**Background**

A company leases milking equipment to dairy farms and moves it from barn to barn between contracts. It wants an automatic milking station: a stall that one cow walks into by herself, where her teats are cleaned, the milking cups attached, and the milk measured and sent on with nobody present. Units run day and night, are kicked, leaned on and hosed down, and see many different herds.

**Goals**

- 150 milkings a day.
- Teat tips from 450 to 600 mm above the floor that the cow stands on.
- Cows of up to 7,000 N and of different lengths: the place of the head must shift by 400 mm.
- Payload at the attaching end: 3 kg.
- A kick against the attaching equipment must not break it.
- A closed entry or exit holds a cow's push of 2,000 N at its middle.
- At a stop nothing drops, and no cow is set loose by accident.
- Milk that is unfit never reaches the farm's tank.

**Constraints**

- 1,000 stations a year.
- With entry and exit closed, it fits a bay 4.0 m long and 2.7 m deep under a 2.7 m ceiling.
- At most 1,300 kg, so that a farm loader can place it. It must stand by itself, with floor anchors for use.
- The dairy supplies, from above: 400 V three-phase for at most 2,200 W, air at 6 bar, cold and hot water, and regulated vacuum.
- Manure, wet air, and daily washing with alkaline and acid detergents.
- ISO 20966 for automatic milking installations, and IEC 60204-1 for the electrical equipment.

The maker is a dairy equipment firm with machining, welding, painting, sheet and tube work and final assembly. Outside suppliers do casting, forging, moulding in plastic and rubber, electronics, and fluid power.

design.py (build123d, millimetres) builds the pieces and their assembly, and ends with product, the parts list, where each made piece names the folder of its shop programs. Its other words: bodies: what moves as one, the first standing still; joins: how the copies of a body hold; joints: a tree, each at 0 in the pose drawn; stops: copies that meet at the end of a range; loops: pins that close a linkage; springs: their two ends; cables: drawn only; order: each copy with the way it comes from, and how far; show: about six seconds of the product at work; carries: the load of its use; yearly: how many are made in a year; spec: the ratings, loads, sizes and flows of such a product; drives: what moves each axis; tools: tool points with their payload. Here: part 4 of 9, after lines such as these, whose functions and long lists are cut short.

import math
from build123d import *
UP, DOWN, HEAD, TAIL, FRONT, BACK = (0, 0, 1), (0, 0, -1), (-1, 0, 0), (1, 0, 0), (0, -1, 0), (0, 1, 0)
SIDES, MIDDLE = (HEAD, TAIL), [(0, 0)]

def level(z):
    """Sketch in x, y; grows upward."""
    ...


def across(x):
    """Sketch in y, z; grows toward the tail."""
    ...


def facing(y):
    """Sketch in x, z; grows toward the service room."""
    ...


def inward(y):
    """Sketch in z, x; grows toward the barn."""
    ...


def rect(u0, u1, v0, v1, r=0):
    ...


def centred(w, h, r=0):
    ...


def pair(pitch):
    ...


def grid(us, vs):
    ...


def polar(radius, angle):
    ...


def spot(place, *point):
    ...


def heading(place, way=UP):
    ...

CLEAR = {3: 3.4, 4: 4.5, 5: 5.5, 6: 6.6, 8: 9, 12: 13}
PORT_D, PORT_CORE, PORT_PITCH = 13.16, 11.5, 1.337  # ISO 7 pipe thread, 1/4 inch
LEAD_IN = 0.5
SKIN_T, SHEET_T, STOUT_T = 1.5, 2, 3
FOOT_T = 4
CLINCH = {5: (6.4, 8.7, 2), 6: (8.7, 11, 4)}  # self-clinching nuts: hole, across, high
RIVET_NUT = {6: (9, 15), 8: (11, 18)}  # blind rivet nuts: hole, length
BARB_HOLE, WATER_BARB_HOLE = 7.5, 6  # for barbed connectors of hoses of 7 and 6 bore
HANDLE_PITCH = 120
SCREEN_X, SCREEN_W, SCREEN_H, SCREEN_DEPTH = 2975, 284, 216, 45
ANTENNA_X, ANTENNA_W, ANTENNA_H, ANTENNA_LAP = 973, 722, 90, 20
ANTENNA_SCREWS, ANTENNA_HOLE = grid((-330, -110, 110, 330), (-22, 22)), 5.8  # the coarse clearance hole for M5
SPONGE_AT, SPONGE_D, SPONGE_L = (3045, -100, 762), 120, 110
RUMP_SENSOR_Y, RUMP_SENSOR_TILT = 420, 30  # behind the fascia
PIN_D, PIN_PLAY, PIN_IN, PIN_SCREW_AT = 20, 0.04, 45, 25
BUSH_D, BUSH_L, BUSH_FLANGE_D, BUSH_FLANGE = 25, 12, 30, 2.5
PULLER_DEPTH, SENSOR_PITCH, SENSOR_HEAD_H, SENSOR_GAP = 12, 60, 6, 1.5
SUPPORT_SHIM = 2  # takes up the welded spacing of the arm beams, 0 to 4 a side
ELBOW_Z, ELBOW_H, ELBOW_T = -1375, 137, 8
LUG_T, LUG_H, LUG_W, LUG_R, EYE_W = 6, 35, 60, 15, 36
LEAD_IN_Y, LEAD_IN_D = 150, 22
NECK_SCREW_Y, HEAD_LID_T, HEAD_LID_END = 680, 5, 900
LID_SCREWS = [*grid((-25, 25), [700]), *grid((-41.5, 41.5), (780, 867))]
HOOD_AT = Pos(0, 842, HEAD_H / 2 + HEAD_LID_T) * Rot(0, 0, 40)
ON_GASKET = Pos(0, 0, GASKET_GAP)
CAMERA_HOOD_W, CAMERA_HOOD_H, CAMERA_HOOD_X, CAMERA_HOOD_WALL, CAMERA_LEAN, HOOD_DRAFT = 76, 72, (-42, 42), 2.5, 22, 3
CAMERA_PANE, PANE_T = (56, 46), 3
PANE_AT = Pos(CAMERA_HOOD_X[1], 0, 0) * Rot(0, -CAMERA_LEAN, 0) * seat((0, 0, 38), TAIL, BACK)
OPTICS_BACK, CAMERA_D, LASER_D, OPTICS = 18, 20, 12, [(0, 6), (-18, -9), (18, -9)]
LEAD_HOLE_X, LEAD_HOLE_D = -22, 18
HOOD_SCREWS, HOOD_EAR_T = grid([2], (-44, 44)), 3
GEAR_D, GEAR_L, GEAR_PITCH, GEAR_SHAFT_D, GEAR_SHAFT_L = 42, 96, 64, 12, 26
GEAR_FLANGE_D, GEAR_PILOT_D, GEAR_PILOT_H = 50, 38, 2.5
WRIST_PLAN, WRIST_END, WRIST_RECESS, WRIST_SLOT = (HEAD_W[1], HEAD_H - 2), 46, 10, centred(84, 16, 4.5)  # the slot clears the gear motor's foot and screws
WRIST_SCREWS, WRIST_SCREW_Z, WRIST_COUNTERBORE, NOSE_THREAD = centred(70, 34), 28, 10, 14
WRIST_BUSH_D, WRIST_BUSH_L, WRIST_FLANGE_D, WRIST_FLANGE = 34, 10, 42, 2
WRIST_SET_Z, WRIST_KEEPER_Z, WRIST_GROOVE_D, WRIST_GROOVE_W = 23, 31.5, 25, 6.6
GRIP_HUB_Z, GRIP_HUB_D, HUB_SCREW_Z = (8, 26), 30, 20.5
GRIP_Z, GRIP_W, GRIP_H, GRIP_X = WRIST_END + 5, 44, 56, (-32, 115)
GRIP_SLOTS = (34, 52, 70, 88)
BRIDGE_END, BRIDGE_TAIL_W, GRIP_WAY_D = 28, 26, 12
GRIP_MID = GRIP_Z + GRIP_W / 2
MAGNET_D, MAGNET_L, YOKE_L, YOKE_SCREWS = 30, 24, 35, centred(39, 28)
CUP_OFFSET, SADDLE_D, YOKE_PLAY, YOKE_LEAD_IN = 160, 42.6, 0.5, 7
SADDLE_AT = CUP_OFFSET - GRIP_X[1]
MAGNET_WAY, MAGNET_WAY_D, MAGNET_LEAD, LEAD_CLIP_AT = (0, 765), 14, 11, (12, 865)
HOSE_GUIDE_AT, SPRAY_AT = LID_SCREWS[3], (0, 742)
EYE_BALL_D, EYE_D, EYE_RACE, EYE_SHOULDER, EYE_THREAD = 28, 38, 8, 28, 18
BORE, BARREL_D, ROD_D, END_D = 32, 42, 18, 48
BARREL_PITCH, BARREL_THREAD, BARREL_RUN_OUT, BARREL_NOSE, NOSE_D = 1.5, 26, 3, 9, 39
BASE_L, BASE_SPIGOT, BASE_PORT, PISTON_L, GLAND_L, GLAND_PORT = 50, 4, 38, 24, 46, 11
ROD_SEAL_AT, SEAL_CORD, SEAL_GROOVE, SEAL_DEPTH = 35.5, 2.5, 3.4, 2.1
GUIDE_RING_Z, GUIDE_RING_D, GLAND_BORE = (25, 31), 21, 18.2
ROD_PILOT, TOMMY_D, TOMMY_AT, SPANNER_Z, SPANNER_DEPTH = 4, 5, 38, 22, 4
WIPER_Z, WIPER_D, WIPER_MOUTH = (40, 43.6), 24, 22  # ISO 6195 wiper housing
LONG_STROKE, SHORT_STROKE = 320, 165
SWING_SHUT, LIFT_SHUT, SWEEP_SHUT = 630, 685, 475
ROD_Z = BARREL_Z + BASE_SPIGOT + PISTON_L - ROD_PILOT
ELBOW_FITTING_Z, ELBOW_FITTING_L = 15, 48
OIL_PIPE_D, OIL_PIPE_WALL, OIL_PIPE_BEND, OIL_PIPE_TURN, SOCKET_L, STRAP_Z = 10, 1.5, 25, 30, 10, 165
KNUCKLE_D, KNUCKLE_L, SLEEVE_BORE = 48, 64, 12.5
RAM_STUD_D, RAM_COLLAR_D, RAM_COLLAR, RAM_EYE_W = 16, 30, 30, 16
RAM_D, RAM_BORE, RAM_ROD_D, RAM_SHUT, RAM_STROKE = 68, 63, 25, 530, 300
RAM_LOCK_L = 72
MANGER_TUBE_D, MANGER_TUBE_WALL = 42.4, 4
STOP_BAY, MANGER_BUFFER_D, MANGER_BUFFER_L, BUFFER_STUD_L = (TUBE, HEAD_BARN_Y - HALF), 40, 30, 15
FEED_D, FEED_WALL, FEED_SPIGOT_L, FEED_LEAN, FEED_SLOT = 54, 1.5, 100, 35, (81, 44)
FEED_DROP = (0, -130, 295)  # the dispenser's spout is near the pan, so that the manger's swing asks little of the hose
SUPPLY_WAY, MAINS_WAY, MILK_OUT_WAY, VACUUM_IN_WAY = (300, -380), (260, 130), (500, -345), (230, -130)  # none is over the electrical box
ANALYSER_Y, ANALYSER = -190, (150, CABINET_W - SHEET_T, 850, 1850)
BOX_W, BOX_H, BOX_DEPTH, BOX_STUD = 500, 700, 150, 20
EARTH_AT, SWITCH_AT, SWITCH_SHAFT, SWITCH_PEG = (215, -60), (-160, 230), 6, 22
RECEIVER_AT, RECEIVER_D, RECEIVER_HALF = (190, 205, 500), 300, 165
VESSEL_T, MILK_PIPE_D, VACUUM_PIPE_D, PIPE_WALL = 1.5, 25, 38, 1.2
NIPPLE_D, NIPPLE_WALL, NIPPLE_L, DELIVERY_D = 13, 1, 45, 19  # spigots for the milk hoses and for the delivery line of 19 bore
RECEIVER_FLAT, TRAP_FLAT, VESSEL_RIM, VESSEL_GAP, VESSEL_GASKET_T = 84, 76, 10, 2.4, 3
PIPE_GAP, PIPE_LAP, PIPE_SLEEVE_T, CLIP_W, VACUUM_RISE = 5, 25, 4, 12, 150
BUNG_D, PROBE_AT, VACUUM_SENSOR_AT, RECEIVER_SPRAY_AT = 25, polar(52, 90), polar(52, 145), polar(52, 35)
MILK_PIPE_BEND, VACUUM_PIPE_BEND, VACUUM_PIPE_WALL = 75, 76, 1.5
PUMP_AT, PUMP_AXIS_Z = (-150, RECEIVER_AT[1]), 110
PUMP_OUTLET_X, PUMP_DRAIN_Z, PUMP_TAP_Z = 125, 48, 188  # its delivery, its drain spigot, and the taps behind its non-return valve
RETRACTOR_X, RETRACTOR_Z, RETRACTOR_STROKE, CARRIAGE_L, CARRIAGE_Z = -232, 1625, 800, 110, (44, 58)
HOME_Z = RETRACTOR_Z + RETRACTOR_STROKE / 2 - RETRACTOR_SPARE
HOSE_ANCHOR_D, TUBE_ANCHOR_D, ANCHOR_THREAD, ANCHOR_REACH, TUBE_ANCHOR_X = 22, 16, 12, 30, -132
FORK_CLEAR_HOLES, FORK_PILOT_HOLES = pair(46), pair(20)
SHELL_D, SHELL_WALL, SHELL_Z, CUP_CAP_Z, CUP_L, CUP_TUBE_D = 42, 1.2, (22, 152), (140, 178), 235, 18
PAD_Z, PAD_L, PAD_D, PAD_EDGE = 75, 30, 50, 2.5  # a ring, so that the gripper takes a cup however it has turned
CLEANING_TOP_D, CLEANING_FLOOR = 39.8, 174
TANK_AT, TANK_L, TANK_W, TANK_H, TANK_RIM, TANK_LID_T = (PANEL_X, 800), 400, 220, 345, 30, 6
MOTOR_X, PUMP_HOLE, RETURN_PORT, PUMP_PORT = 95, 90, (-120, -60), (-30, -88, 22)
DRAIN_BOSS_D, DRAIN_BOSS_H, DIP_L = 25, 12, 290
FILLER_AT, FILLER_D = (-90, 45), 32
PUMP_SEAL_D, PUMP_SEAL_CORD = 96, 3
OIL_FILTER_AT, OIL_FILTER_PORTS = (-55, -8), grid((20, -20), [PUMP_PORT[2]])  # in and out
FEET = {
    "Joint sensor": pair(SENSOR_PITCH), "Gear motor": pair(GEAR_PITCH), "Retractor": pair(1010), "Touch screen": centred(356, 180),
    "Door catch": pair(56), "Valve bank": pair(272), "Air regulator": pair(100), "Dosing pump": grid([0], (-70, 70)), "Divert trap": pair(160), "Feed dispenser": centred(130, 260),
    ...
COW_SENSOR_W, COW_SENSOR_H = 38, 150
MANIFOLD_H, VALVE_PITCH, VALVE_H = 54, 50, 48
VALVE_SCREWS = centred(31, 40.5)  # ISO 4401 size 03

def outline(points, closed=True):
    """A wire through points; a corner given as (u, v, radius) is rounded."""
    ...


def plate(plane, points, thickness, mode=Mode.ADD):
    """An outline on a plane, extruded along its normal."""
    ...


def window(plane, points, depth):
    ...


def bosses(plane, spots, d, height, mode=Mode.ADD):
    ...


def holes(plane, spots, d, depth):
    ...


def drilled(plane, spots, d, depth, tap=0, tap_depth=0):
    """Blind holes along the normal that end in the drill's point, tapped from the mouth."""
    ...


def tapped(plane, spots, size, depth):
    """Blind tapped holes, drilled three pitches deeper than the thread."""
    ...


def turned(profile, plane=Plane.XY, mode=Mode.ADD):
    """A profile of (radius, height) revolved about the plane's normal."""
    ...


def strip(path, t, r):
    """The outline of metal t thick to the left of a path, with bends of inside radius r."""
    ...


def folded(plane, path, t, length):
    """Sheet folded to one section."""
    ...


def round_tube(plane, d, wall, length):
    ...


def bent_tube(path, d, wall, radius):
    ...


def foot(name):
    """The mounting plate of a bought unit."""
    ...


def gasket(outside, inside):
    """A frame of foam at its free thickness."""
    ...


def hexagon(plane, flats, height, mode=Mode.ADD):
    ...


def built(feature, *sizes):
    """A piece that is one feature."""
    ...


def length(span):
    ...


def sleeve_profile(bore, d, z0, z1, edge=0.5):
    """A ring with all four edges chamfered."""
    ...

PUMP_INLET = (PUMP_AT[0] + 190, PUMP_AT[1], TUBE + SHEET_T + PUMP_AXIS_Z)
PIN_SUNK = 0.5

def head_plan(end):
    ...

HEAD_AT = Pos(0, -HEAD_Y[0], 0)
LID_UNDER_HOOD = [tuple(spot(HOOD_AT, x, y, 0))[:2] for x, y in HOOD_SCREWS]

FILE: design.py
def make_head_lid():
    with BuildPart() as piece:
        plate(HEAD_AT * Plane.XY, head_plan(HEAD_LID_END), HEAD_LID_T)
        plate(HEAD_AT * HOOD_AT * level(-HOOD_AT.position.Z), hood_foot(0), HEAD_LID_T)
        holes(HEAD_AT * Plane.XY, LID_SCREWS, CLEAR[4], HEAD_LID_T)
        holes(HEAD_AT * Plane.XY, LID_UNDER_HOOD, 4, HEAD_LID_T)
        holes(HEAD_AT * Plane.XY, [tuple(spot(HOOD_AT, LEAD_HOLE_X, 0, 0))[:2]], LEAD_HOLE_D, HEAD_LID_T)
        holes(HEAD_AT * Plane.XY, [SPRAY_AT], 5, HEAD_LID_T)
    return piece.part


def hood_foot(inset):
    (x0, x1), side = CAMERA_HOOD_X, CAMERA_HOOD_W / 2
    return rect(x0 + inset, x1 - inset, inset - side, side - inset, 8 - inset)


def make_hood_gasket():
    return built(gasket, hood_foot(0), hood_foot(5))


def hood_body(wall):
    """The camera hood's outside, or with wall the room in it."""
    (x0, x1), side = CAMERA_HOOD_X, CAMERA_HOOD_W / 2
    lean, draft, rise = math.tan(math.radians(CAMERA_LEAN)), math.tan(math.radians(HOOD_DRAFT)), CAMERA_HOOD_H - wall
    front = x1 - wall / math.cos(math.radians(CAMERA_LEAN))
    with BuildPart() as body:
        for z in (0, rise):
            with BuildSketch(level(z)):
                add(Face(outline(rect(x0 + wall + draft * z, front - lean * z, wall - side + draft * z, side - wall - draft * z, 8 - wall))))
        loft(ruled=True)
        fillet(body.edges().group_by(Axis.Z)[-1], 7 - wall)
    return body.part


def hood_outside():
    """The camera hood before it is hollowed, with an ear for each screw."""
    with BuildPart() as body:
        add(hood_body(0))
        (x, y0), (_, y1) = HOOD_SCREWS
        plate(Plane.XY, rect(x - 6, x + 6, y0 - 6, y1 + 6, 4), HOOD_EAR_T)
        holes(Plane.XY, HOOD_SCREWS, CLEAR[4], HOOD_EAR_T)
    return body.part


def hood_window():
    """The opening behind the pane."""
    (w, h), lap = CAMERA_PANE, 4
    low, high = (spot(PANE_AT, 0, v, 0).Z for v in (lap - h / 2, h / 2 - lap))
    return built(plate, across(5), rect(lap - w / 2, w / 2 - lap, low, high, 3), CAMERA_HOOD_W)


def make_camera_hood():
    with BuildPart() as piece:
        add(hood_outside())
        add(hood_body(CAMERA_HOOD_WALL), mode=Mode.SUBTRACT)
        add(hood_window(), mode=Mode.SUBTRACT)
    return piece.part


OPTICS_AT = ON_GASKET * PANE_AT * Pos(0, 0, -OPTICS_BACK)


def make_optics_bracket():
    with BuildPart() as piece:
        top, run = spot(OPTICS_AT, 0, 22, 0), heading(OPTICS_AT, BACK)
        corner = top - run * (top.Z / run.Z)
        folded(facing(28), [(corner.X - 22, 0), (corner.X, 0), (top.X, top.Z)], SHEET_T, 56)
        holes(Plane(OPTICS_AT), OPTICS[:1], CAMERA_D, -SHEET_T)
        holes(Plane(OPTICS_AT), OPTICS[1:], LASER_D, -SHEET_T)
    return piece.part


def make_hose_guide():
    with BuildPart() as piece:
        turned([(0, 0), (6.5, 0), (6.5, 20), (4.5, 72), (3, 75), (0, 75)])
        tapped(Plane.XY, MIDDLE, 4, 11)
    return piece.part


def make_wrist_housing():
    """Sits on the gear motor's flange. Its two bushes carry the gripper, so the gear shaft only turns it."""
    with BuildPart() as piece:
        seat_r, recess, bore = GEAR_FLANGE_D / 2, WRIST_FLANGE_D / 2 + 1, WRIST_BUSH_D / 2
        plate(Plane.XY, centred(*WRIST_PLAN, 6), WRIST_END)
        steps = [(seat_r + LEAD_IN, 0), (seat_r, LEAD_IN), (seat_r, FOOT_T + 0.5), (recess, FOOT_T + 0.5), (recess, WRIST_RECESS), (bore, WRIST_RECESS)]
        turned([(0, 0), *steps, (bore, WRIST_END - LEAD_IN), (bore + LEAD_IN, WRIST_END), (0, WRIST_END)], mode=Mode.SUBTRACT)
        window(Plane.XY, WRIST_SLOT, WRIST_RECESS)
        holes(Plane.XY, WRIST_SCREWS, CLEAR[5], WRIST_END)
        holes(level(WRIST_SCREW_Z), WRIST_SCREWS, WRIST_COUNTERBORE, WRIST_END)
        holes(across(0), [(0, WRIST_SET_Z)], CLEAR[6], -WRIST_PLAN[0])  # the way in for the hub's set screw
        holes(inward(0), [(WRIST_KEEPER_Z, 0)], 8, WRIST_PLAN[1])
    return piece.part


WRIST_GROOVE = [WRIST_KEEPER_Z + z for z, _ in pair(WRIST_GROOVE_W)]


def make_wrist_hub():
    """Passes through the bracket's web and its bridge. Its collar takes a push on the gripper, and the keeper in its groove a pull."""
    with BuildPart() as piece:
        r, collar, floor, bore = (GRIP_HUB_D - PIN_PLAY) / 2, WRIST_FLANGE_D / 2, WRIST_GROOVE_D / 2, GEAR_SHAFT_D / 2
        start, shoulder, end, (low, high) = GRIP_HUB_Z[0], WRIST_END + WRIST_FLANGE + 0.1, GRIP_Z + GRIP_W + 4, WRIST_GROOVE
        groove = [(r, low), (floor, low), (floor, high), (r, high)]
        turned([(0, start + LEAD_IN), (bore, start + LEAD_IN), (bore + LEAD_IN, start), (r - 1, start), (r, start + 1), *groove, (r, shoulder), (collar, shoulder), (collar, GRIP_Z), (r, GRIP_Z), (r, end - 1), (r - 1, end), (0, end)])
        drilled(level(start), MIDDLE, GEAR_SHAFT_D, GEAR_SHAFT_L + 1.5 - start)
        holes(across(0), [(0, WRIST_SET_Z)], 6, -GRIP_HUB_D)
        holes(across(-GRIP_HUB_D), [(0, GRIP_MID)], CLEAR[6], 2 * GRIP_HUB_D)  # for the magnet's lead, and the key to its screw
    return piece.part


def make_drive_hub():
    with BuildPart() as piece:
        turned(sleeve_profile(GEAR_SHAFT_D, GRIP_HUB_D, *GRIP_HUB_Z))
        holes(across(0), [(0, HUB_SCREW_Z)], 6, -GRIP_HUB_D)
    return piece.part


def make_gripper_bracket():
    with BuildPart() as piece:
        (x0, x1), side, top = GRIP_X, GRIP_H / 2, GRIP_Z + GRIP_W
        folded(across(x0), [(-side, top), (-side, GRIP_Z), (side, GRIP_Z), (side, top)], STOUT_T, x1 - x0 - STOUT_T)
        holes(level(GRIP_Z), MIDDLE, GRIP_HUB_D + 0.2, STOUT_T)
        for x in GRIP_SLOTS:
            window(level(GRIP_Z), [(x, -14, 1.5), (x + 7, -14, 1.5), (x + 12, 14, 1.5), (x + 5, 14, 1.5)], STOUT_T)
    return piece.part


def make_gripper_bridge():
    """Closes the bracket to a box round the hub; its tail holds the magnet's lead."""
    with BuildPart() as piece:
        x0, side, top = GRIP_X[0], GRIP_H / 2 - STOUT_T, GRIP_Z + GRIP_W
        folded(facing(side), [(BRIDGE_END, top), (x0, top), (x0, GRIP_MID - GRIP_WAY_D)], STOUT_T, 2 * side)
        for way in (-1, 1):
            window(level(top), rect(x0, x0 + 3 * STOUT_T, way * BRIDGE_TAIL_W / 2, way * side), -GRIP_W)
        holes(level(top), MIDDLE, GRIP_HUB_D + 0.2, -STOUT_T)
        holes(across(x0), [(0, GRIP_MID)], GRIP_WAY_D, STOUT_T)
    return piece.part


def make_gripper_end():
    with BuildPart() as piece:
        plate(across(0), centred(GRIP_H, GRIP_W, 2 * STOUT_T), -STOUT_T)
        holes(across(0), [(0, 0), (0, MAGNET_LEAD)], CLEAR[5], -STOUT_T)
        holes(across(0), YOKE_SCREWS, CLEAR[4], -STOUT_T)
    return piece.part


GROOVE_WALL = PAD_L / 2 + YOKE_PLAY
GROOVE_SIDE = [(SADDLE_AT - PAD_D / 2 - YOKE_PLAY, GROOVE_WALL, 5.5), (YOKE_L - YOKE_LEAD_IN, GROOVE_WALL), *grid((YOKE_L + 4, YOKE_L + 15), [GROOVE_WALL + YOKE_LEAD_IN + 4])]
YOKE_GROOVE = GROOVE_SIDE + [(x, -y, *r) for x, y, *r in GROOVE_SIDE[::-1]]


def make_yoke():
    """The saddle takes the cup's shell and the groove its pad, so the magnet only pulls."""
    with BuildPart() as piece:
        side, face = GRIP_W / 2, facing(GRIP_H / 2)
        plate(face, rect(0, YOKE_L, -side, side), GRIP_H)
        holes(face, [(SADDLE_AT, 0)], SADDLE_D, GRIP_H)
        window(level(-side), YOKE_GROOVE, GRIP_W)
        holes(across(0), MIDDLE, MAGNET_D + 0.5, YOKE_L)
        tapped(across(0), YOKE_SCREWS, 4, 11)
    return piece.part


# ---------------------------------------------------------------- hydraulic cylinders: z along the rod


def make_cylinder_base():
    with BuildPart() as piece:
        r, plug = END_D / 2, BORE / 2 - 0.05
        turned([(0, 0), (r - 6, 0), (r, 6), (r, BASE_L), (plug, BASE_L), (plug, BASE_L + BASE_SPIGOT - 0.5), (plug - 0.5, BASE_L + BASE_SPIGOT), (0, BASE_L + BASE_SPIGOT)])
        tapped(Plane.XY, MIDDLE, 12, EYE_THREAD + 3)
        drilled(level(BASE_L + BASE_SPIGOT).reverse(), MIDDLE, 8, BASE_L + BASE_SPIGOT - BASE_PORT)
        drilled(Plane((r, 0, BASE_PORT), z_dir=HEAD), MIDDLE, PORT_CORE, r + 2, PORT_D, 12)
    return piece.part


def barrel_length(stroke):
    return BASE_SPIGOT + PISTON_L + stroke


def barrel(stroke):
    a, b, end = BORE / 2, BARREL_D / 2, barrel_length(stroke)
    nose, step = NOSE_D / 2 - 0.03, end - BARREL_NOSE
    turned([(a, 0), (b, 0), (b, step - 1), (nose, step + 0.5), (nose, end - 2), (nose - 0.8, end), (a + 0.6, end), (a, end - 2)])


def make_long_barrel():
    return built(barrel, LONG_STROKE)


def make_short_barrel():
    return built(barrel, SHORT_STROKE)


def make_barrel_guard():
    top = -BARREL_D / 2 - SKIN_T
    return built(folded, Plane.XY, [(16, 29), (-6, 29), (top, 12), (top, -12), (-6, -29), (16, -29)], SKIN_T, barrel_length(SHORT_STROKE) - BARREL_THREAD - 16)


GLAND_D, GLAND_RELIEF, BARREL_SEAL_AT = END_D + 4, (-11, -8), -4.5


def seal_groove(r, d, z):
    """An O-ring's groove in a bore of radius r, which seals on diameter d."""
    return [(r, z + SEAL_GROOVE / 2), (d / 2 + SEAL_DEPTH, z + SEAL_GROOVE / 2), (d / 2 + SEAL_DEPTH, z - SEAL_GROOVE / 2), (r, z - SEAL_GROOVE / 2)]


def make_gland():
    with BuildPart() as piece:
        r, rod, thread, nose = GLAND_D / 2, GLAND_BORE / 2, BARREL_D / 2, NOSE_D / 2
        outside = [(thread, -BARREL_THREAD), (r - 1, -BARREL_THREAD), (r, 1 - BARREL_THREAD), (r, GLAND_L - 16), (15, GLAND_L - 12), (15, GLAND_L)]
        wiper = [(WIPER_MOUTH / 2, GLAND_L), (WIPER_MOUTH / 2, WIPER_Z[1]), (WIPER_D / 2, WIPER_Z[1]), (WIPER_D / 2, WIPER_Z[0]), (rod, WIPER_Z[0])]
        guide = [(rod, GUIDE_RING_Z[1]), *grid([GUIDE_RING_D / 2], GUIDE_RING_Z[::-1]), (rod, GUIDE_RING_Z[0])]
        chamber = [(rod, 2 * GLAND_PORT), (13, 2 * GLAND_PORT), (13, 0), (nose, 0)]
        relief = [(nose, GLAND_RELIEF[1]), (thread + 0.3, GLAND_RELIEF[1]), (thread + 0.3, GLAND_RELIEF[0]), (thread, GLAND_RELIEF[0])]
        turned([*outside, *wiper, *seal_groove(rod, ROD_D, ROD_SEAL_AT), *guide, *chamber, *seal_groove(nose, NOSE_D, BARREL_SEAL_AT), *relief])
        holes(across(0), [(0, GLAND_PORT)], PORT_D, GLAND_D)
        drilled(Plane((-r, 0, SPANNER_Z), z_dir=TAIL), MIDDLE, TOMMY_D, SPANNER_DEPTH)  # for a pin spanner
    return piece.part


PIPE_START = (GLAND_D / 2 + ELBOW_FITTING_Z, 0, barrel_length(LONG_STROKE) + GLAND_PORT - ELBOW_FITTING_L + SOCKET_L)
PIPE_LIES, PIPE_STANDS = polar((BARREL_D + OIL_PIPE_D) / 2, OIL_PIPE_TURN), polar(45, OIL_PIPE_TURN)
LIFT_PIPE = [PIPE_START, (*PIPE_START[:2], 275), (*PIPE_LIES, 215), (*PIPE_LIES, 80), (*PIPE_STANDS, 20), (*PIPE_STANDS, -30)]


def make_lift_pipe():
    """Leads the rod side's oil up the lift cylinder's barrel, so that both hoses end at its top."""
    return built(bent_tube, LIFT_PIPE, OIL_PIPE_D, OIL_PIPE_WALL, OIL_PIPE_BEND)


PISTON_POCKET, PISTON_POCKET_D, BONDED_SEAL_T = 14, 19.5, 1.5


def make_piston():
    r, groove, half = BORE / 2 - 0.04, BORE / 2 - SEAL_DEPTH, SEAL_GROOVE / 2
    seal = [(r, PISTON_L / 2 - half), (groove, PISTON_L / 2 - half), (groove, PISTON_L / 2 + half), (r, PISTON_L / 2 + half)]
    socket = ROD_D / 2 + 0.03  # leaves room for the rod's chrome
    pilot = [(socket + 0.5, PISTON_L), (socket, PISTON_L - 0.5), (socket, PISTON_L - ROD_PILOT), (SLEEVE_BORE / 2, PISTON_L - ROD_PILOT)]
    return built(turned, [(PISTON_POCKET_D / 2, 0), (r - 0.6, 0), (r, 0.6), *seal, (r, PISTON_L - 0.6), (r - 0.6, PISTON_L), *pilot, (SLEEVE_BORE / 2, PISTON_POCKET), (PISTON_POCKET_D / 2, PISTON_POCKET)])


def rod_length(shut):
    return shut - ROD_Z - EYE_SHOULDER


def piston_rod(shut):
    r, end = ROD_D / 2, rod_length(shut)
    turned([(0, 0), (r - 0.5, 0), (r, 0.5), (r, end - 1), (r - 1, end), (0, end)])
    for face in (Plane.XY, level(end).reverse()):
        tapped(face, MIDDLE, 12, EYE_THREAD + 4)
    holes(across(-r), [(0, end - TOMMY_AT)], TOMMY_D, ROD_D)  # for a tommy bar; it never enters the gland


def make_swing_rod():
    return built(piston_rod, SWING_SHUT)


def make_lift_rod():
    return built(piston_rod, LIFT_SHUT)


def make_sweep_rod():
    return built(piston_rod, SWEEP_SHUT)


# ---------------------------------------------------------------- standard parts

CAP_HEADS = {5: (8.5, 5, 4), 6: (10, 6, 5), 8: (13, 8, 6), 12: (18, 12, 10)}  # across, high, key
BUTTON_HEADS = {3: (5.7, 1.65, 2), 4: (7.6, 2.2, 2.5), 5: (9.5, 2.75, 3), 6: (10.5, 3.3, 4)}
HEX_HEADS = {8: (13, 5.3), 12: (18, 7.5)}  # across flats, high
LOCK_NUTS = {5: (8, 4.7, 6.2), 6: (10, 5.2, 7), 12: (18, 10.8, 14.4)}  # across flats, hexagon, whole


def shank(d, run):
    return [(0, -run), (d / 2 - 0.5, -run), (d / 2, 0.5 - run), (d / 2, 0)]


def make_cap_screw(d, run):
    across_head, high, key = CAP_HEADS[d]
    with BuildPart() as piece:
        turned([*shank(d, run), (across_head / 2, 0), (across_head / 2, 0.9 * high), (0.45 * across_head, high), (0, high)])
        hexagon(level(high), key, -0.55 * high, Mode.SUBTRACT)
    return piece.part


def make_button_screw(d, run):
    across_head, high, key = BUTTON_HEADS[d]
    with BuildPart() as piece:
        turned([*shank(d, run), (across_head / 2, 0), (across_head / 2, 0.15 * high), (0.42 * across_head, 0.6 * high), (0.25 * across_head, high), (0, high)])
        hexagon(level(high), key, -0.6 * high, Mode.SUBTRACT)
    return piece.part


def make_hex_bolt(d, run):
    with BuildPart() as piece:
        turned([*shank(d, run), (0, 0)])
        hexagon(Plane.XY, *HEX_HEADS[d])
    return piece.part


def make_tapping_screw(run):
    with BuildPart() as piece:
        turned([(0, -run), (0.5, -run), (2.4, 3.84 - run), (2.4, 0), (4.55, 0), (4.55, 2.3), (3.05, 3.98), (0, 3.98)])
        hexagon(level(3.98), 4, -2, Mode.SUBTRACT)
    return piece.part


def make_clinch_nut(d):
    hole, across_nut, high = CLINCH[d]
    return built(turned, [(d / 2, -0.9), (hole / 2, -0.9), (hole / 2, 0), (across_nut / 2, 0), (across_nut / 2, high), (d / 2, high)])


def make_rivet_nut(d):
    """Flush with the wall, and drawn before it is upset."""
    hole, run = RIVET_NUT[d]
    return built(round_tube, level(-run), hole, (hole - d) / 2, run)


def make_tube_plug():
    r, rim = MANGER_TUBE_D / 2 - MANGER_TUBE_WALL + 0.02, MANGER_TUBE_D / 2
    return built(turned, [(r - 2, -14), (r - 0.6, -14), (r, -12), (r, 0), (rim, 0), (rim - 2, 4), (0, 5), (0, 2), (r - 2, 1)])


def make_manger_buffer():
    r = MANGER_BUFFER_D / 2
    return built(turned, [*shank(8, BUFFER_STUD_L), (r, 0), (r, MANGER_BUFFER_L, 3), (0, MANGER_BUFFER_L)])


def make_slotted_shim():
    with BuildPart() as piece:
        plate(Plane.XY, centred(50, 50, 4), SUPPORT_SHIM)
        window(Plane.XY, rect(-30, CLEAR[12] / 2, -CLEAR[12] / 2, CLEAR[12] / 2, CLEAR[12] / 2), SUPPORT_SHIM)
    return piece.part


def make_lock_nut(d):
    flats, high, whole = LOCK_NUTS[d]
    with BuildPart() as piece:
        hexagon(Plane.XY, flats, high)
        bosses(Plane.XY, MIDDLE, 0.9 * flats, whole)
        holes(Plane.XY, MIDDLE, d, whole)
    return piece.part


def make_set_screw(d, run):
    with BuildPart() as piece:
        turned([*shank(d, run), (0, 0)])
        hexagon(Plane.XY, d / 2, -0.6 * d, Mode.SUBTRACT)
    return piece.part


def make_washer(bore, d, t):
    return built(round_tube, Plane.XY, d, (d - bore) / 2, t)


def make_o_ring(bore, cord=SEAL_CORD):
    return built(Torus, (bore + cord) / 2, cord / 2)

def make_wiper():
    (z0, z1), r, lip = WIPER_Z, ROD_D / 2, WIPER_MOUTH / 2 - 0.1
    return built(turned, [(r + 0.2, z0), (WIPER_D / 2, z0), (WIPER_D / 2, z1 - 0.1), (lip, z1 - 0.1), (lip - 0.9, z1 + 3), (r - 0.2, z1 + 3)])


def barbs(r, run, count):
    """Saw teeth from the tip at -run up to the collar."""
    step = run / count
    return [point for k in range(count) for point in ((0.88 * r, step * k - run), (r, step * (k + 1) - run - 0.5), (r, step * (k + 1) - run))]


def hose_connector(bore, r, inward_run, run, collar):
    first, second = ([*barbs(r, reach, 2), (collar, 0)] for reach in (inward_run, run))
    turned([(bore / 2, -inward_run), *first, *[(x, 1.5 - z) for x, z in second[::-1]], (bore / 2, run + 1.5)])


SPOUT_IN, SPOUT_L, WATER_SPOUT_L, TAIL_PIECE_L = 9, 14, CUP_CAP_Z[1] - CLEANING_FLOOR, 18
BARB_BITE = 0.02  # the barbs bite 0.02 into the plastic, and are drawn as they sit


def make_spout():
    return built(hose_connector, 6, BARB_HOLE / 2 + BARB_BITE, SPOUT_IN, SPOUT_L, 5)


def make_water_spout():
    """Ends flush with the cleaning cup's floor."""
    return built(hose_connector, 4.5, WATER_BARB_HOLE / 2 + BARB_BITE, WATER_SPOUT_L, SPOUT_L, 4)


def make_tail_piece():
    return built(hose_connector, 10, 6.5, TAIL_PIECE_L, TAIL_PIECE_L, CUP_TUBE_D / 2)


def flanged_bush(bore, d, run, flange_d, flange_t):
    """Sold 0.1 oversize for its reamed seat, and drawn as it sits."""
    a, b = bore / 2 + 0.01, d / 2
    turned([(a, -run), (b - 0.5, -run), (b, 1 - run), (b, 0), (flange_d / 2, 0), (flange_d / 2, flange_t), (a + 0.5, flange_t), (a, flange_t - 0.5)])


def make_bush():
    return built(flanged_bush, PIN_D, BUSH_D, BUSH_L, BUSH_FLANGE_D, BUSH_FLANGE)


def make_wrist_bush():
    return built(flanged_bush, GRIP_HUB_D, WRIST_BUSH_D, WRIST_BUSH_L, WRIST_FLANGE_D, WRIST_FLANGE)


KEEPER_THREAD = 11


def make_wrist_keeper():
    with BuildPart() as piece:
        turned([(0, -16), (2.7, -16), (3, -15.7), (3, -KEEPER_THREAD), *shank(8, KEEPER_THREAD)[1:], (0, 0)])
        hexagon(Plane.XY, 10, 6)
    return piece.part


def make_lead_clip():
    with BuildPart() as piece:
        reach = LEAD_CLIP_AT[0]
        plate(Plane.XY, rect(-reach, 5, -5, 5), 1)
        bosses(facing(5), [(-reach, 3)], 6, 10)
        holes(facing(5), [(-reach, 3)], 4, 10)
        holes(Plane.XY, MIDDLE, CLEAR[4], 1)
    return piece.part


def make_eye():
    with BuildPart() as piece:
        bosses(across(-EYE_RACE / 2), MIDDLE, EYE_D, EYE_RACE)
        turned([(0, 16), (4, 16), (6, 22), (6, EYE_SHOULDER + EYE_THREAD), (0, EYE_SHOULDER + EYE_THREAD)])
        hexagon(level(EYE_SHOULDER), 16, -6)
        Sphere(EYE_BALL_D / 2 + 0.05, mode=Mode.SUBTRACT)
    return piece.part


def make_eye_ball():
    with BuildPart() as piece:
        Sphere(EYE_BALL_D / 2, rotation=(0, 90, 0))
        bosses(across(-EYE_W / 2), MIDDLE, 14.6, EYE_W)
        holes(across(-EYE_W / 2), MIDDLE, 12, EYE_W)
    return piece.part


def port_elbow():
    bosses(level(-9), MIDDLE, PORT_D, 10)
    hexagon(level(0), 17, 7)
    plate(level(7), centred(15, 15, 3), 16)
    turned([(0, 0), (5, 0), (5, 14), (8, 14), (8, ELBOW_FITTING_L), (0, ELBOW_FITTING_L)], Plane((0, 0, ELBOW_FITTING_Z), z_dir=TAIL))
    holes(level(-9), MIDDLE, 6, 9 + ELBOW_FITTING_Z + 3)
    holes(across(0), [(0, ELBOW_FITTING_Z)], 6, ELBOW_FITTING_L)
    holes(across(ELBOW_FITTING_L), [(0, ELBOW_FITTING_Z)], OIL_PIPE_D, -SOCKET_L)


def make_port_elbow():
    return built(port_elbow)


def make_return_elbow():
    with BuildPart() as piece:
        port_elbow()
        bosses(level(-9), MIDDLE, 10, 9 - DIP_L)
        holes(level(-9), MIDDLE, 8, 9 - DIP_L)
    return piece.part


def make_drain_plug():
    with BuildPart() as piece:
        turned([*shank(12, DRAIN_BOSS_H), (10, 0), (10, 3), (0, 3)])
        hexagon(level(3), 13, 6)
    return piece.part


UNION_L, UNION_STEM = 46, ELBOW_T + 14  # the stem stands through the union plate, and takes the upper hose's swivel nut


def make_hose_union():
    with BuildPart() as piece:
        turned([(0, -UNION_STEM), (PORT_D / 2, -UNION_STEM), (PORT_D / 2, 18), (8, 18), (8, UNION_L), (0, UNION_L)])
        hexagon(Plane.XY, 19, 14)
        turned([(0, -UNION_STEM), (5, -UNION_STEM), (3, 3.5 - UNION_STEM), (3, UNION_L), (0, UNION_L)], mode=Mode.SUBTRACT)
    return piece.part


HOSE_END_L = 30


def make_hose_end():
    with BuildPart() as piece:
        bosses(level(-SOCKET_L), MIDDLE, 16, SOCKET_L + HOSE_END_L)
        hexagon(level(-SOCKET_L), 19, 14)
        holes(Plane.XY, MIDDLE, OIL_PIPE_D, -SOCKET_L)
        holes(Plane.XY, MIDDLE, 6, HOSE_END_L)
    return piece.part


def round_barrel_and_pipe(gap):
    big, small = BARREL_D / 2 + gap, OIL_PIPE_D / 2 + gap
    lean = math.asin((BARREL_D - OIL_PIPE_D) / (BARREL_D + OIL_PIPE_D))
    tip = big / math.sin(lean)
    side = (tip + big) * math.tan(lean)
    return [(tip, 0, small), (-big, side, big), (-big, -side, big)]


def make_pipe_strap():
    with BuildPart() as piece:
        plate(Plane.XY, round_barrel_and_pipe(2), 16)
        window(Plane.XY, round_barrel_and_pipe(-0.2), 16)
    return piece.part


def make_bulkhead(d, bore, flats):
    """A nut at each end clamps a hose on its insert; both are drawn as sleeves."""
    r = d / 2
    with BuildPart() as piece:
        turned([(0, -ANCHOR_REACH), (r - 1.5, -ANCHOR_REACH), (r - 0.8, 3 - ANCHOR_REACH), (r - 0.8, -ANCHOR_THREAD), (r, -ANCHOR_THREAD), (r, ANCHOR_REACH - 3), (r - 1.5, ANCHOR_REACH), (0, ANCHOR_REACH)])
        hexagon(Plane.XY, flats, 6)
        holes(level(-ANCHOR_REACH), MIDDLE, bore, 2 * ANCHOR_REACH)
    return piece.part


def make_grommet(hole, t=SHEET_T):
    r = hole / 2
    return built(turned, [(r - 4, -t - 2), (r - 0.5, -t - 2), (r + 0.7, -t), (r, -t), (r, 0), (r + 3, 0), (r + 2, 3), (r - 4, 3)])


def make_lead_bush():
    r = LEAD_IN_D / 2 - 0.03
    return built(turned, [(r - 1.4, -8), (r, -8), (r, 0), (r + 2, 0), (r + 2, 2), (r - 0.4, 2), (r - 1.4, 1)])


def make_cable_gland(d, bore):
    """Its sealing insert closes round each cable, and isn't drawn."""
    r = d / 2
    with BuildPart() as piece:
        turned([(0, -9), (r, -9), (r, 8), (r + 2, 8), (r + 2, 22), (r - 1, 28), (0, 28)])
        hexagon(Plane.XY, d + 4, 5)
        holes(level(-9), MIDDLE, bore, 37)
    return piece.part


def make_pipe_sleeve(d):
    return built(round_tube, level(-PIPE_LAP), d + 2 * PIPE_SLEEVE_T, PIPE_SLEEVE_T, 2 * PIPE_LAP + PIPE_GAP)


def make_hose_clip(d):
    """Drawn tight, 0.5 into its sleeve."""
    r = d / 2 + PIPE_SLEEVE_T - 0.5
    with BuildPart() as piece:
        round_tube(level(-CLIP_W / 2), 2 * r + 1.6, 0.8, CLIP_W)
        bosses(across(-12), [(r + 4.9, 0)], 8.6, 24)
    return piece.part


def make_vessel_gasket(d):
    return built(round_tube, level(-VESSEL_GASKET_T / 2), d + 2 * VESSEL_RIM, VESSEL_RIM - 2, VESSEL_GASKET_T)


def make_vessel_clamp(d):
    """Its V is drawn as a square channel."""
    a, b, grip, t = d / 2 + 4, d / 2 + VESSEL_RIM + 0.3, VESSEL_GAP / 2 + VESSEL_T, 1.5
    with BuildPart() as piece:
        turned([(a, -grip - t), (b + t, -grip - t), (b + t, grip + t), (a, grip + t), (a, grip), (b, grip), (b, -grip), (a, -grip)])
        plate(level(-grip - t), rect(-35, 35, -b - 12, -b - 0.3, 3), 2 * (grip + t))
    return piece.part


def bung(below, above):
    """A fitting whose rubber bung snaps into a vessel's top."""
    r = BUNG_D / 2
    turned([*below, (r - 2, -8), (r + 0.7, -VESSEL_T), (r, -VESSEL_T), (r, 0), (r + 3, 0), (r + 3, 4), *above])


BUNG_TOP = 35


def make_level_probe():
    tip = 30 - 2 * RECEIVER_HALF
    return built(bung, [(0, tip), (4, tip), (4, -8)], [(10, 6), (10, BUNG_TOP), (0, BUNG_TOP)])


def make_vacuum_sensor():
    return built(bung, [(0, -8)], [(9, 6), (9, BUNG_TOP), (0, BUNG_TOP)])


def make_spray_head():
    with BuildPart() as piece:
        bung([(0, -60), (10, -60, 8), (10, -42, 4), (5, -38), (5, -8)], [(4, 6), (4, BUNG_TOP), (0, BUNG_TOP)])
        holes(level(-52), MIDDLE, 6, 52 + BUNG_TOP)
        for plane in (across(-BUNG_D), facing(BUNG_D)):
            holes(plane, [(0, -49)], 2, 2 * BUNG_D)
    return piece.part


def make_float_valve():
    """Milk in the trap lifts the ball against the outlet; the ball is drawn lying in its cage."""
    r = VACUUM_PIPE_D / 2 - VACUUM_PIPE_WALL - 0.05
    with BuildPart() as piece:
        turned([(0, -85), (24, -85), (24, -2), (20, 0), (r, 0), (r, 14), (r - 1, 15), (15.5, 15), (15.5, -3), (22, -6), (22, -82), (0, -82)])
        for plane in (across(-30), facing(30)):
            window(plane, rect(-11, 11, -76, -10, 5), 60)
        with Locations((0, 0, -62.5)):
            Sphere(20)
    return piece.part


def make_filler_cap():
    r = FILLER_D / 2
    return built(turned, [(0, -120), (3, -120), (3, -18), (r - 2, -18), (r + 0.7, -TANK_LID_T), (r, -TANK_LID_T), (r, 0), (24, 0), (24, 30), (20, 36), (0, 36)])


def make_handle():
    with BuildPart() as piece:
        side = HANDLE_PITCH / 2 + 8
        plate(facing(9), strip([(side, 0), (side, 44), (-side, 44), (-side, 0)], 15, 6), 18)
        holes(Plane.XY, pair(HANDLE_PITCH), 6, 14)
    return piece.part


def button(profile):
    turned([(0, -42), (10, -42), (10, -14), (11, -14), (11, 0), (14.5, 0), *profile])


def make_stop_button():
    return built(button, [(14.5, 8), (10, 10), (10, 20), (20, 22), (20, 31, 5), (0, 35)])


def make_push_button():
    return built(button, [(14, 8), (11, 8), (11, 10), (0, 11)])


def make_selector():
    with BuildPart() as piece:
        button([(14, 8), (0, 8)])
        plate(level(8), centred(24, 6, 2), 12)
    return piece.part


# ---------------------------------------------------------------- bought units


def unit(name, w, h, depth, r=4):
    """A cased unit on its foot."""
    foot(name)
    plate(level(FOOT_T), centred(w, h, r), depth - FOOT_T)


def make_joint_sensor():
    """Reads the magnet in its pin across an air gap, so the joint's play and wear put no load on it."""
    with BuildPart() as piece:
        unit("Joint sensor", 48, 56, 46, 8)
        holes(Plane.XY, MIDDLE, PIN_D, SENSOR_HEAD_H - PIN_SUNK + SENSOR_GAP)
    return piece.part


def make_sensor_magnet():
    with BuildPart() as piece:
        turned([*shank(8, PULLER_DEPTH - 2), (0, 0)])
        hexagon(Plane.XY, 13, SENSOR_HEAD_H)
    return piece.part


def make_gear_motor():
    with BuildPart() as piece:
        foot("Gear motor")
        turned([(0, -GEAR_L), (GEAR_D / 2 - 2, -GEAR_L), (GEAR_D / 2, 2 - GEAR_L), (GEAR_D / 2, 0), *grid([GEAR_FLANGE_D / 2 - 0.02], (0, FOOT_T)), (0, FOOT_T)])
        bosses(level(FOOT_T), MIDDLE, GEAR_PILOT_D - 0.04, GEAR_PILOT_H)
        holes(level(FOOT_T + GEAR_PILOT_H), MIDDLE, GEAR_SHAFT_D + 0.02, -40 - GEAR_PILOT_H)
    return piece.part


GEAR_FLAT = 5


def make_gear_shaft():
    with BuildPart() as piece:
        bosses(level(FOOT_T - 39.9), MIDDLE, GEAR_SHAFT_D - 0.04, GEAR_SHAFT_L + 39.9 - FOOT_T)
        window(level(10), rect(-GEAR_SHAFT_D, -GEAR_FLAT, -GEAR_SHAFT_D, GEAR_SHAFT_D), GEAR_SHAFT_L)
    return piece.part


def ram_eye(reach):
    plate(across(-RAM_EYE_W / 2), [(-15, -15, 15), (15, -15, 15), (15, reach), (-15, reach)], RAM_EYE_W)
    holes(across(-RAM_EYE_W / 2), MIDDLE, RAM_STUD_D, RAM_EYE_W)


RAM_ROOM, RAM_PISTON = 47, 25
RAM_NOSE = RAM_ROOM + RAM_PISTON + RAM_STROKE + 48


def make_ram():
    with BuildPart() as piece:
        r, rod, end = RAM_D / 2, RAM_ROD_D / 2 + 0.03, RAM_ROOM + RAM_PISTON + RAM_STROKE
        lock = [(r - 3, RAM_NOSE + RAM_LOCK_L - 5), (r - 8, RAM_NOSE + RAM_LOCK_L), (rod, RAM_NOSE + RAM_LOCK_L)]
        turned([(0, 30), (r - 3, 30), (r, 33), (r, RAM_NOSE - 18), (r - 3, RAM_NOSE - 15), *lock, (rod, end), (RAM_BORE / 2, end), (RAM_BORE / 2, RAM_ROOM), (0, RAM_ROOM)])
        ram_eye(31)
    return piece.part


def make_ram_rod():
    with BuildPart() as piece:
        r, end = RAM_ROD_D / 2, RAM_SHUT - RAM_ROOM
        turned([(0, 32), (r, 32), (r, end - RAM_PISTON), (RAM_BORE / 2 - 0.05, end - RAM_PISTON), (RAM_BORE / 2 - 0.05, end), (0, end)])
        ram_eye(33)
    return piece.part


HOME_SWITCH = (HOME_Z - RETRACTOR_Z + 16, 25, 24)  # where its lead leaves it


def make_retractor():
    with BuildPart() as piece:
        run = RETRACTOR_STROKE + CARRIAGE_L
        unit("Retractor", run + 70, 44, CARRIAGE_Z[1], 2)
        window(level(CARRIAGE_Z[0]), centred(run, 50), 20)
        window(level(CARRIAGE_Z[0]), centred(run, 8), -10)
        holes(across(-run / 2), [(0, 24)], 25, run)
        plate(level(HOME_SWITCH[2] - 3), rect(HOME_SWITCH[0] - 32, HOME_SWITCH[0], 22, 28), 6)  # the home switch
    return piece.part


def make_carriage():
    with BuildPart() as piece:
        plate(level(CARRIAGE_Z[0] + 0.1), centred(CARRIAGE_L, 40, 3), length(CARRIAGE_Z) - 0.1)
        plate(level(CARRIAGE_Z[0] + 0.1), centred(CARRIAGE_L - 30, 7.8), -14)
        bosses(across(-CARRIAGE_L / 2), [(0, 24)], 24.9, CARRIAGE_L)
        holes(level(CARRIAGE_Z[1]), FORK_CLEAR_HOLES, 5, -10)
    return piece.part


def make_bellows(run):
    ribs, wall, cuff = 14, 1.2, 12
    step = (run - 2 * cuff) / ribs
    folds = [(r, cuff + step * (k + share)) for k in range(ribs) for r, share in ((27, 0.5), (17, 1))]
    inside = [(15, 0), (15, cuff), *folds[:-1], (ROD_D / 2, run - cuff), (ROD_D / 2, run)]
    return built(turned, [(r + 2 * wall, z) for r, z in inside] + inside[::-1])


def make_touch_screen():
    with BuildPart() as piece:
        unit("Touch screen", 326, 250, SCREEN_DEPTH)
        plate(level(SCREEN_DEPTH), centred(SCREEN_W - 1, SCREEN_H - 1, 3), SKIN_T)
    return piece.part


def make_antenna():
    with BuildPart() as piece:
        plate(Plane.XY, centred(ANTENNA_W - 20, ANTENNA_H - 6, 6), 35)
        holes(Plane.XY, ANTENNA_SCREWS, 5, 12)
    return piece.part


def make_sponge():
    r = SPONGE_D / 2
    return built(turned, [(6, 0), (r, 0, 25), (r, SPONGE_L, 30), (22, SPONGE_L), (6, SPONGE_L - 14)])


def make_door_catch():
    return built(unit, "Door catch", 40, 20, 20, 2)


AIR_VALVE_X = [16 * (k - 7) for k in range(15)]


def make_valve_bank():
    with BuildPart() as piece:
        unit("Valve bank", 252, 100, 34)
        for x in AIR_VALVE_X:
            plate(level(34), rect(x - 7, x + 7, -45, 45, 1), 32)
        for x in AIR_VALVE_X[3:8]:
            plate(level(34), rect(x - 7, x + 7, 44, 76, 1), 26)  # a retractor's pressure regulator
    return piece.part


WATER_PORTS = grid((-40, 0, 40), [-8])


def make_water_valve():
    with BuildPart() as piece:
        unit("Water valve", 126, 44, 50)
        bosses(level(50), WATER_PORTS, NIPPLE_D, 14)
        bosses(inward(22), [(28, x) for x, y in WATER_PORTS], 32, 42)
        bosses(across(-63), [(0, 30)], 18, -14)
    return piece.part


def make_junction_box():
    return built(unit, "Junction box", 110, 44, 32)


def make_air_regulator():
    with BuildPart() as piece:
        unit("Air regulator", 70, 60, 70)
        turned([(0, -150), (16, -150), (24, -130), (24, 30), (18, 30), (18, 75), (0, 75)], Plane((0, 0, 40), z_dir=BACK))
        bosses(level(70), MIDDLE, 42, 16)
    return piece.part


def make_air_isolator():
    with BuildPart() as piece:
        unit("Air isolator", 56, 80, 70)
        bosses(level(70), [(0, 14)], 44, 10)
        plate(level(80), rect(-22, 22, 9, 19, 3), 20)
        holes(facing(19), [(0, 90)], 8, 10)  # for a padlock
        plate(level(70), rect(-15, 15, -38, -14, 2), 30)  # the dump valve's coil
        bosses(across(28), [(-20, 40)], 22, 35)  # its silencer
    return piece.part


MIXER_PORTS = [(-20, 16), (20, 16), (-20, -16), (20, -16)]  # cold, hot, air, outlet


def make_water_mixer():
    with BuildPart() as piece:
        unit("Water mixer", 68, 60, 60)
        bosses(level(60), MIXER_PORTS, 9, 14)
        bosses(inward(30), [(32, 0)], 36, 35)
        bosses(facing(-30), [(0, 32)], 32, 42)
    return piece.part


def make_dosing_pump():
    with BuildPart() as piece:
        unit("Dosing pump", 96, 120, 80, 10)
        bosses(level(80), [(0, 10)], 72, 26)
        bosses(facing(-60), grid((-20, 20), [60]), 10, 18)
    return piece.part


def make_divert_trap():
    with BuildPart() as piece:
        unit("Divert trap", 60, 40, 20)
        turned([(0, -150), (12, -150), (12, -125), (60, -95, 15), (60, 110, 20), (14, 120), (14, 150), (0, 150)], Plane((0, 0, 76), z_dir=BACK))
    return piece.part


def make_vacuum_valve():
    with BuildPart() as piece:
        unit("Vacuum valve", 56, 50, 80, 6)
        bosses(inward(-45), [(30, 0)], NIPPLE_D, 90)
    return piece.part


LINE_VALVE_Z, LINE_VALVE_L = VACUUM_IN_WAY[1] - ANALYSER_Y - SHEET_T, 160


def make_line_valve():
    with BuildPart() as piece:
        unit("Line valve", 76, 90, LINE_VALVE_Z + 36, 10)
        bosses(inward(-LINE_VALVE_L / 2), [(LINE_VALVE_Z, 0)], VACUUM_PIPE_D, LINE_VALVE_L)
        bosses(level(LINE_VALVE_Z + 36), MIDDLE, 70, 60)
        bosses(across(38), [(0, LINE_VALVE_Z)], 44, 45)  # the vent's filter
    return piece.part


def make_cow_sensor():
    with BuildPart() as piece:
        unit("Cow sensor", COW_SENSOR_W, COW_SENSOR_W, COW_SENSOR_H)
        bosses(inward(COW_SENSOR_W / 2), [(COW_SENSOR_H - 30, 0)], 24, 2)
    return piece.part


def make_rump_sensor():
    """Looks down and forward on the cow's rump."""
    with BuildPart() as piece:
        foot("Rump sensor")
        holes(Plane.XY, FEET["Rump sensor"], CLEAR[6], FOOT_T)
        side, high = 33, 90
        plate(across(-35), [(-side, FOOT_T), (side, FOOT_T), (side, high, 4), (-side, high - 2 * side * math.tan(math.radians(RUMP_SENSOR_TILT)), 4)], 70)
    return piece.part


def make_feed_dispenser():
    with BuildPart() as piece:
        foot("Feed dispenser")
        plate(across(-52), [(-110, FOOT_T), (200, FOOT_T), (200, 130), (40, 130), (-110, 84)], 104)
        window(across(-49), [(-20, 8), (200, 8), (200, 126), (40, 126), (-20, 100)], 98)
        bosses(level(46), [(0, -65)], 70, FEED_DROP[2] + FEED_D / 2 + 3 - 46)
        bosses(facing(-65), [FEED_DROP[::2]], FEED_D, -FEED_DROP[1] - 65)
        bosses(across(52), [(-65, 46)], 70, 90)
    return piece.part


def make_cell_counter():
    with BuildPart() as piece:
        unit("Cell counter", 100, 330, 90, 12)
        bosses(facing(-165), [(0, 48)], 70, 45)
    return piece.part


def make_sample_funnel():
    with BuildPart() as piece:
        unit("Sample funnel", 50, 24, 20)
        turned([(0, -110), (6, -110), (10, -70), (34, -30), (34, 10), (42, 10), (42, 40), (0, 40)], Plane((0, 0, 56), z_dir=BACK))
    return piece.part


def make_pinch_valve():
    return built(unit, "Pinch valve", 36, 36, 38, 17)


def switchgear(name, w, h, depth):
    """A unit whose terminals step down from its face."""
    unit(name, w, h, depth - 22, 2)
    plate(level(depth - 22), centred(w / 2, h, 2), 22)


def make_breaker():
    with BuildPart() as piece:
        switchgear("Breaker", 90, 72, 76)
        plate(level(76), centred(SWITCH_SHAFT, SWITCH_SHAFT), BOX_DEPTH - 74)
    return piece.part


def make_switch_handle():
    """It holds the lid on the breaker's shaft unless it stands at off, and there it takes two padlocks."""
    with BuildPart() as piece:
        turned([(0, -14), (11, -14), (11, 0), (25, 0), (25, 14), (0, 14)])
        plate(Plane.XY, centred(66, 66, 5), 5)
        bosses(Plane.XY, [(0, SWITCH_PEG)], 4, -SKIN_T)
        plate(level(14), centred(14, 48, 5), 20)
        holes(across(-7), grid((-11, 11), [24]), 8, 14)
        window(level(-14), centred(SWITCH_SHAFT + 0.3, SWITCH_SHAFT + 0.3), 20)
    return piece.part


def make_contactor():
    return built(switchgear, "Contactor", 78, 45, 90)


def make_safety_relay():
    return built(switchgear, "Safety relay", 100, 23, 114)


def make_power_supply():
    return built(switchgear, "Power supply", 125, 85, 128)


def make_computer():
    with BuildPart() as piece:
        unit("Computer", 206, 140, 52)
        for k in range(9):
            plate(level(52), rect(-98, 98, -66 + 16 * k, -62 + 16 * k), 12)
    return piece.part


def make_terminal_strip():
    return built(switchgear, "Terminal strip", 150, 56, 50)


def make_milk_pump():
    with BuildPart() as piece:
        unit("Milk pump", 120, 100, 55)
        reach, eye = PUMP_INLET[0] - PUMP_AT[0], MILK_PIPE_D / 2 - PIPE_WALL
        turned([(0, -125), (55, -125), (65, -110), (65, 70), (40, 80), (40, 100), (70, 100), (70, 150, 14), (MILK_PIPE_D / 2, 160), (MILK_PIPE_D / 2, reach), (eye, reach), (eye, 140), (0, 140)], Plane((0, 0, PUMP_AXIS_Z), z_dir=TAIL))
        plate(level(PUMP_AXIS_Z + 55), centred(90, 80, 8), 45)
        bosses(level(PUMP_AXIS_Z), [(PUMP_OUTLET_X, 0)], DELIVERY_D, 105)
        bosses(facing(0), [(PUMP_OUTLET_X, PUMP_DRAIN_Z)], NIPPLE_D, 70)
        bosses(facing(0), [(PUMP_OUTLET_X, PUMP_TAP_Z)], 8, 25)  # purge air
        bosses(across(PUMP_OUTLET_X), [(0, PUMP_TAP_Z)], 5, 25)  # samples
    return piece.part


def make_milk_filter():
    with BuildPart() as piece:
        unit("Milk filter", 50, 40, 16)
        r = DELIVERY_D / 2
        turned([(0, -170), (r, -170), (r, -145), (33, -130), (33, 110), (38, 110), (38, 130), (r, 145), (r, 170), (0, 170)], Plane((0, 0, 46), z_dir=BACK))
    return piece.part


def make_divert_valve():
    with BuildPart() as piece:
        foot("Divert valve")
        turned([(0, FOOT_T), (32, FOOT_T), (32, 90), (18, 100), (18, 130), (38, 130), (38, 230, 8), (0, 230)])
        bosses(across(-44), [(0, 50)], DELIVERY_D, 88)
        bosses(across(0), [(0, 78)], NIPPLE_D, -44)
    return piece.part


def make_drain_valve():
    """Its outlet stands down through the tray."""
    with BuildPart() as piece:
        foot("Drain valve")
        turned([(0, -20), (NIPPLE_D / 2, -20), (NIPPLE_D / 2, 0), (20, 0), (20, 62), (12, 68), (12, 82), (26, 82), (26, 130, 6), (0, 130)])
        bosses(inward(0), [(PUMP_DRAIN_Z, 0)], NIPPLE_D, 40)
    return piece.part


def make_shut_off_valve():
    with BuildPart() as piece:
        unit("Shut-off valve", 56, 56, 50, 27)
        bosses(level(50), MIDDLE, NIPPLE_D, 30)
        bosses(across(0), [(0, 26)], NIPPLE_D, -34)
    return piece.part


def make_pulsator():
    with BuildPart() as piece:
        unit("Pulsator", 68, 56, 64, 8)
        bosses(level(64), pair(26), 8, 16)
    return piece.part


def make_milk_meter():
    with BuildPart() as piece:
        unit("Milk meter", 104, 82, 72, 6)
        bosses(across(-100), [(0, 42)], NIPPLE_D, 185)
    return piece.part


def make_pump_motor():
    with BuildPart() as piece:
        foot("Pump motor")
        turned([(0, -330), (11, -330), (11, -160), (40, -160), (40, -70), (PUMP_HOLE / 2 - 1, -60), (PUMP_HOLE / 2 - 1, FOOT_T), (70, FOOT_T), (70, 150), (76, 150), (76, 212, 30), (0, 212)])
        bosses(inward(PUMP_PORT[1]), [(PUMP_PORT[2], PUMP_PORT[0])], 16, 35)  # the pressure port is above the lid, so no hose lies in the tank
        turned(rect(PUMP_SEAL_D / 2, PUMP_SEAL_D / 2 + 1.35 * PUMP_SEAL_CORD, 0, 0.8 * PUMP_SEAL_CORD), mode=Mode.SUBTRACT)
    return piece.part


def make_oil_filter():
    with BuildPart() as piece:
        unit("Oil filter", 76, 56, 60)
        turned([(0, 38), (25, 38), (25, 140, 8), (10, 140), (10, 148), (0, 148)], Plane((0, 0, 32), z_dir=HEAD))
        bosses(facing(-28), OIL_FILTER_PORTS, 16, 20)
    return piece.part


VALVE_X = [VALVE_PITCH * k for k in (-1, 0, 1)]
VALVE_SPOTS = [(x + u, v) for x in VALVE_X for u, v in VALVE_SCREWS]
MANIFOLD_W, MANIFOLD_PORT_Z = 70, 26
MANIFOLD_PORTS = [x + u for x in VALVE_X for u in (-11, 11)]
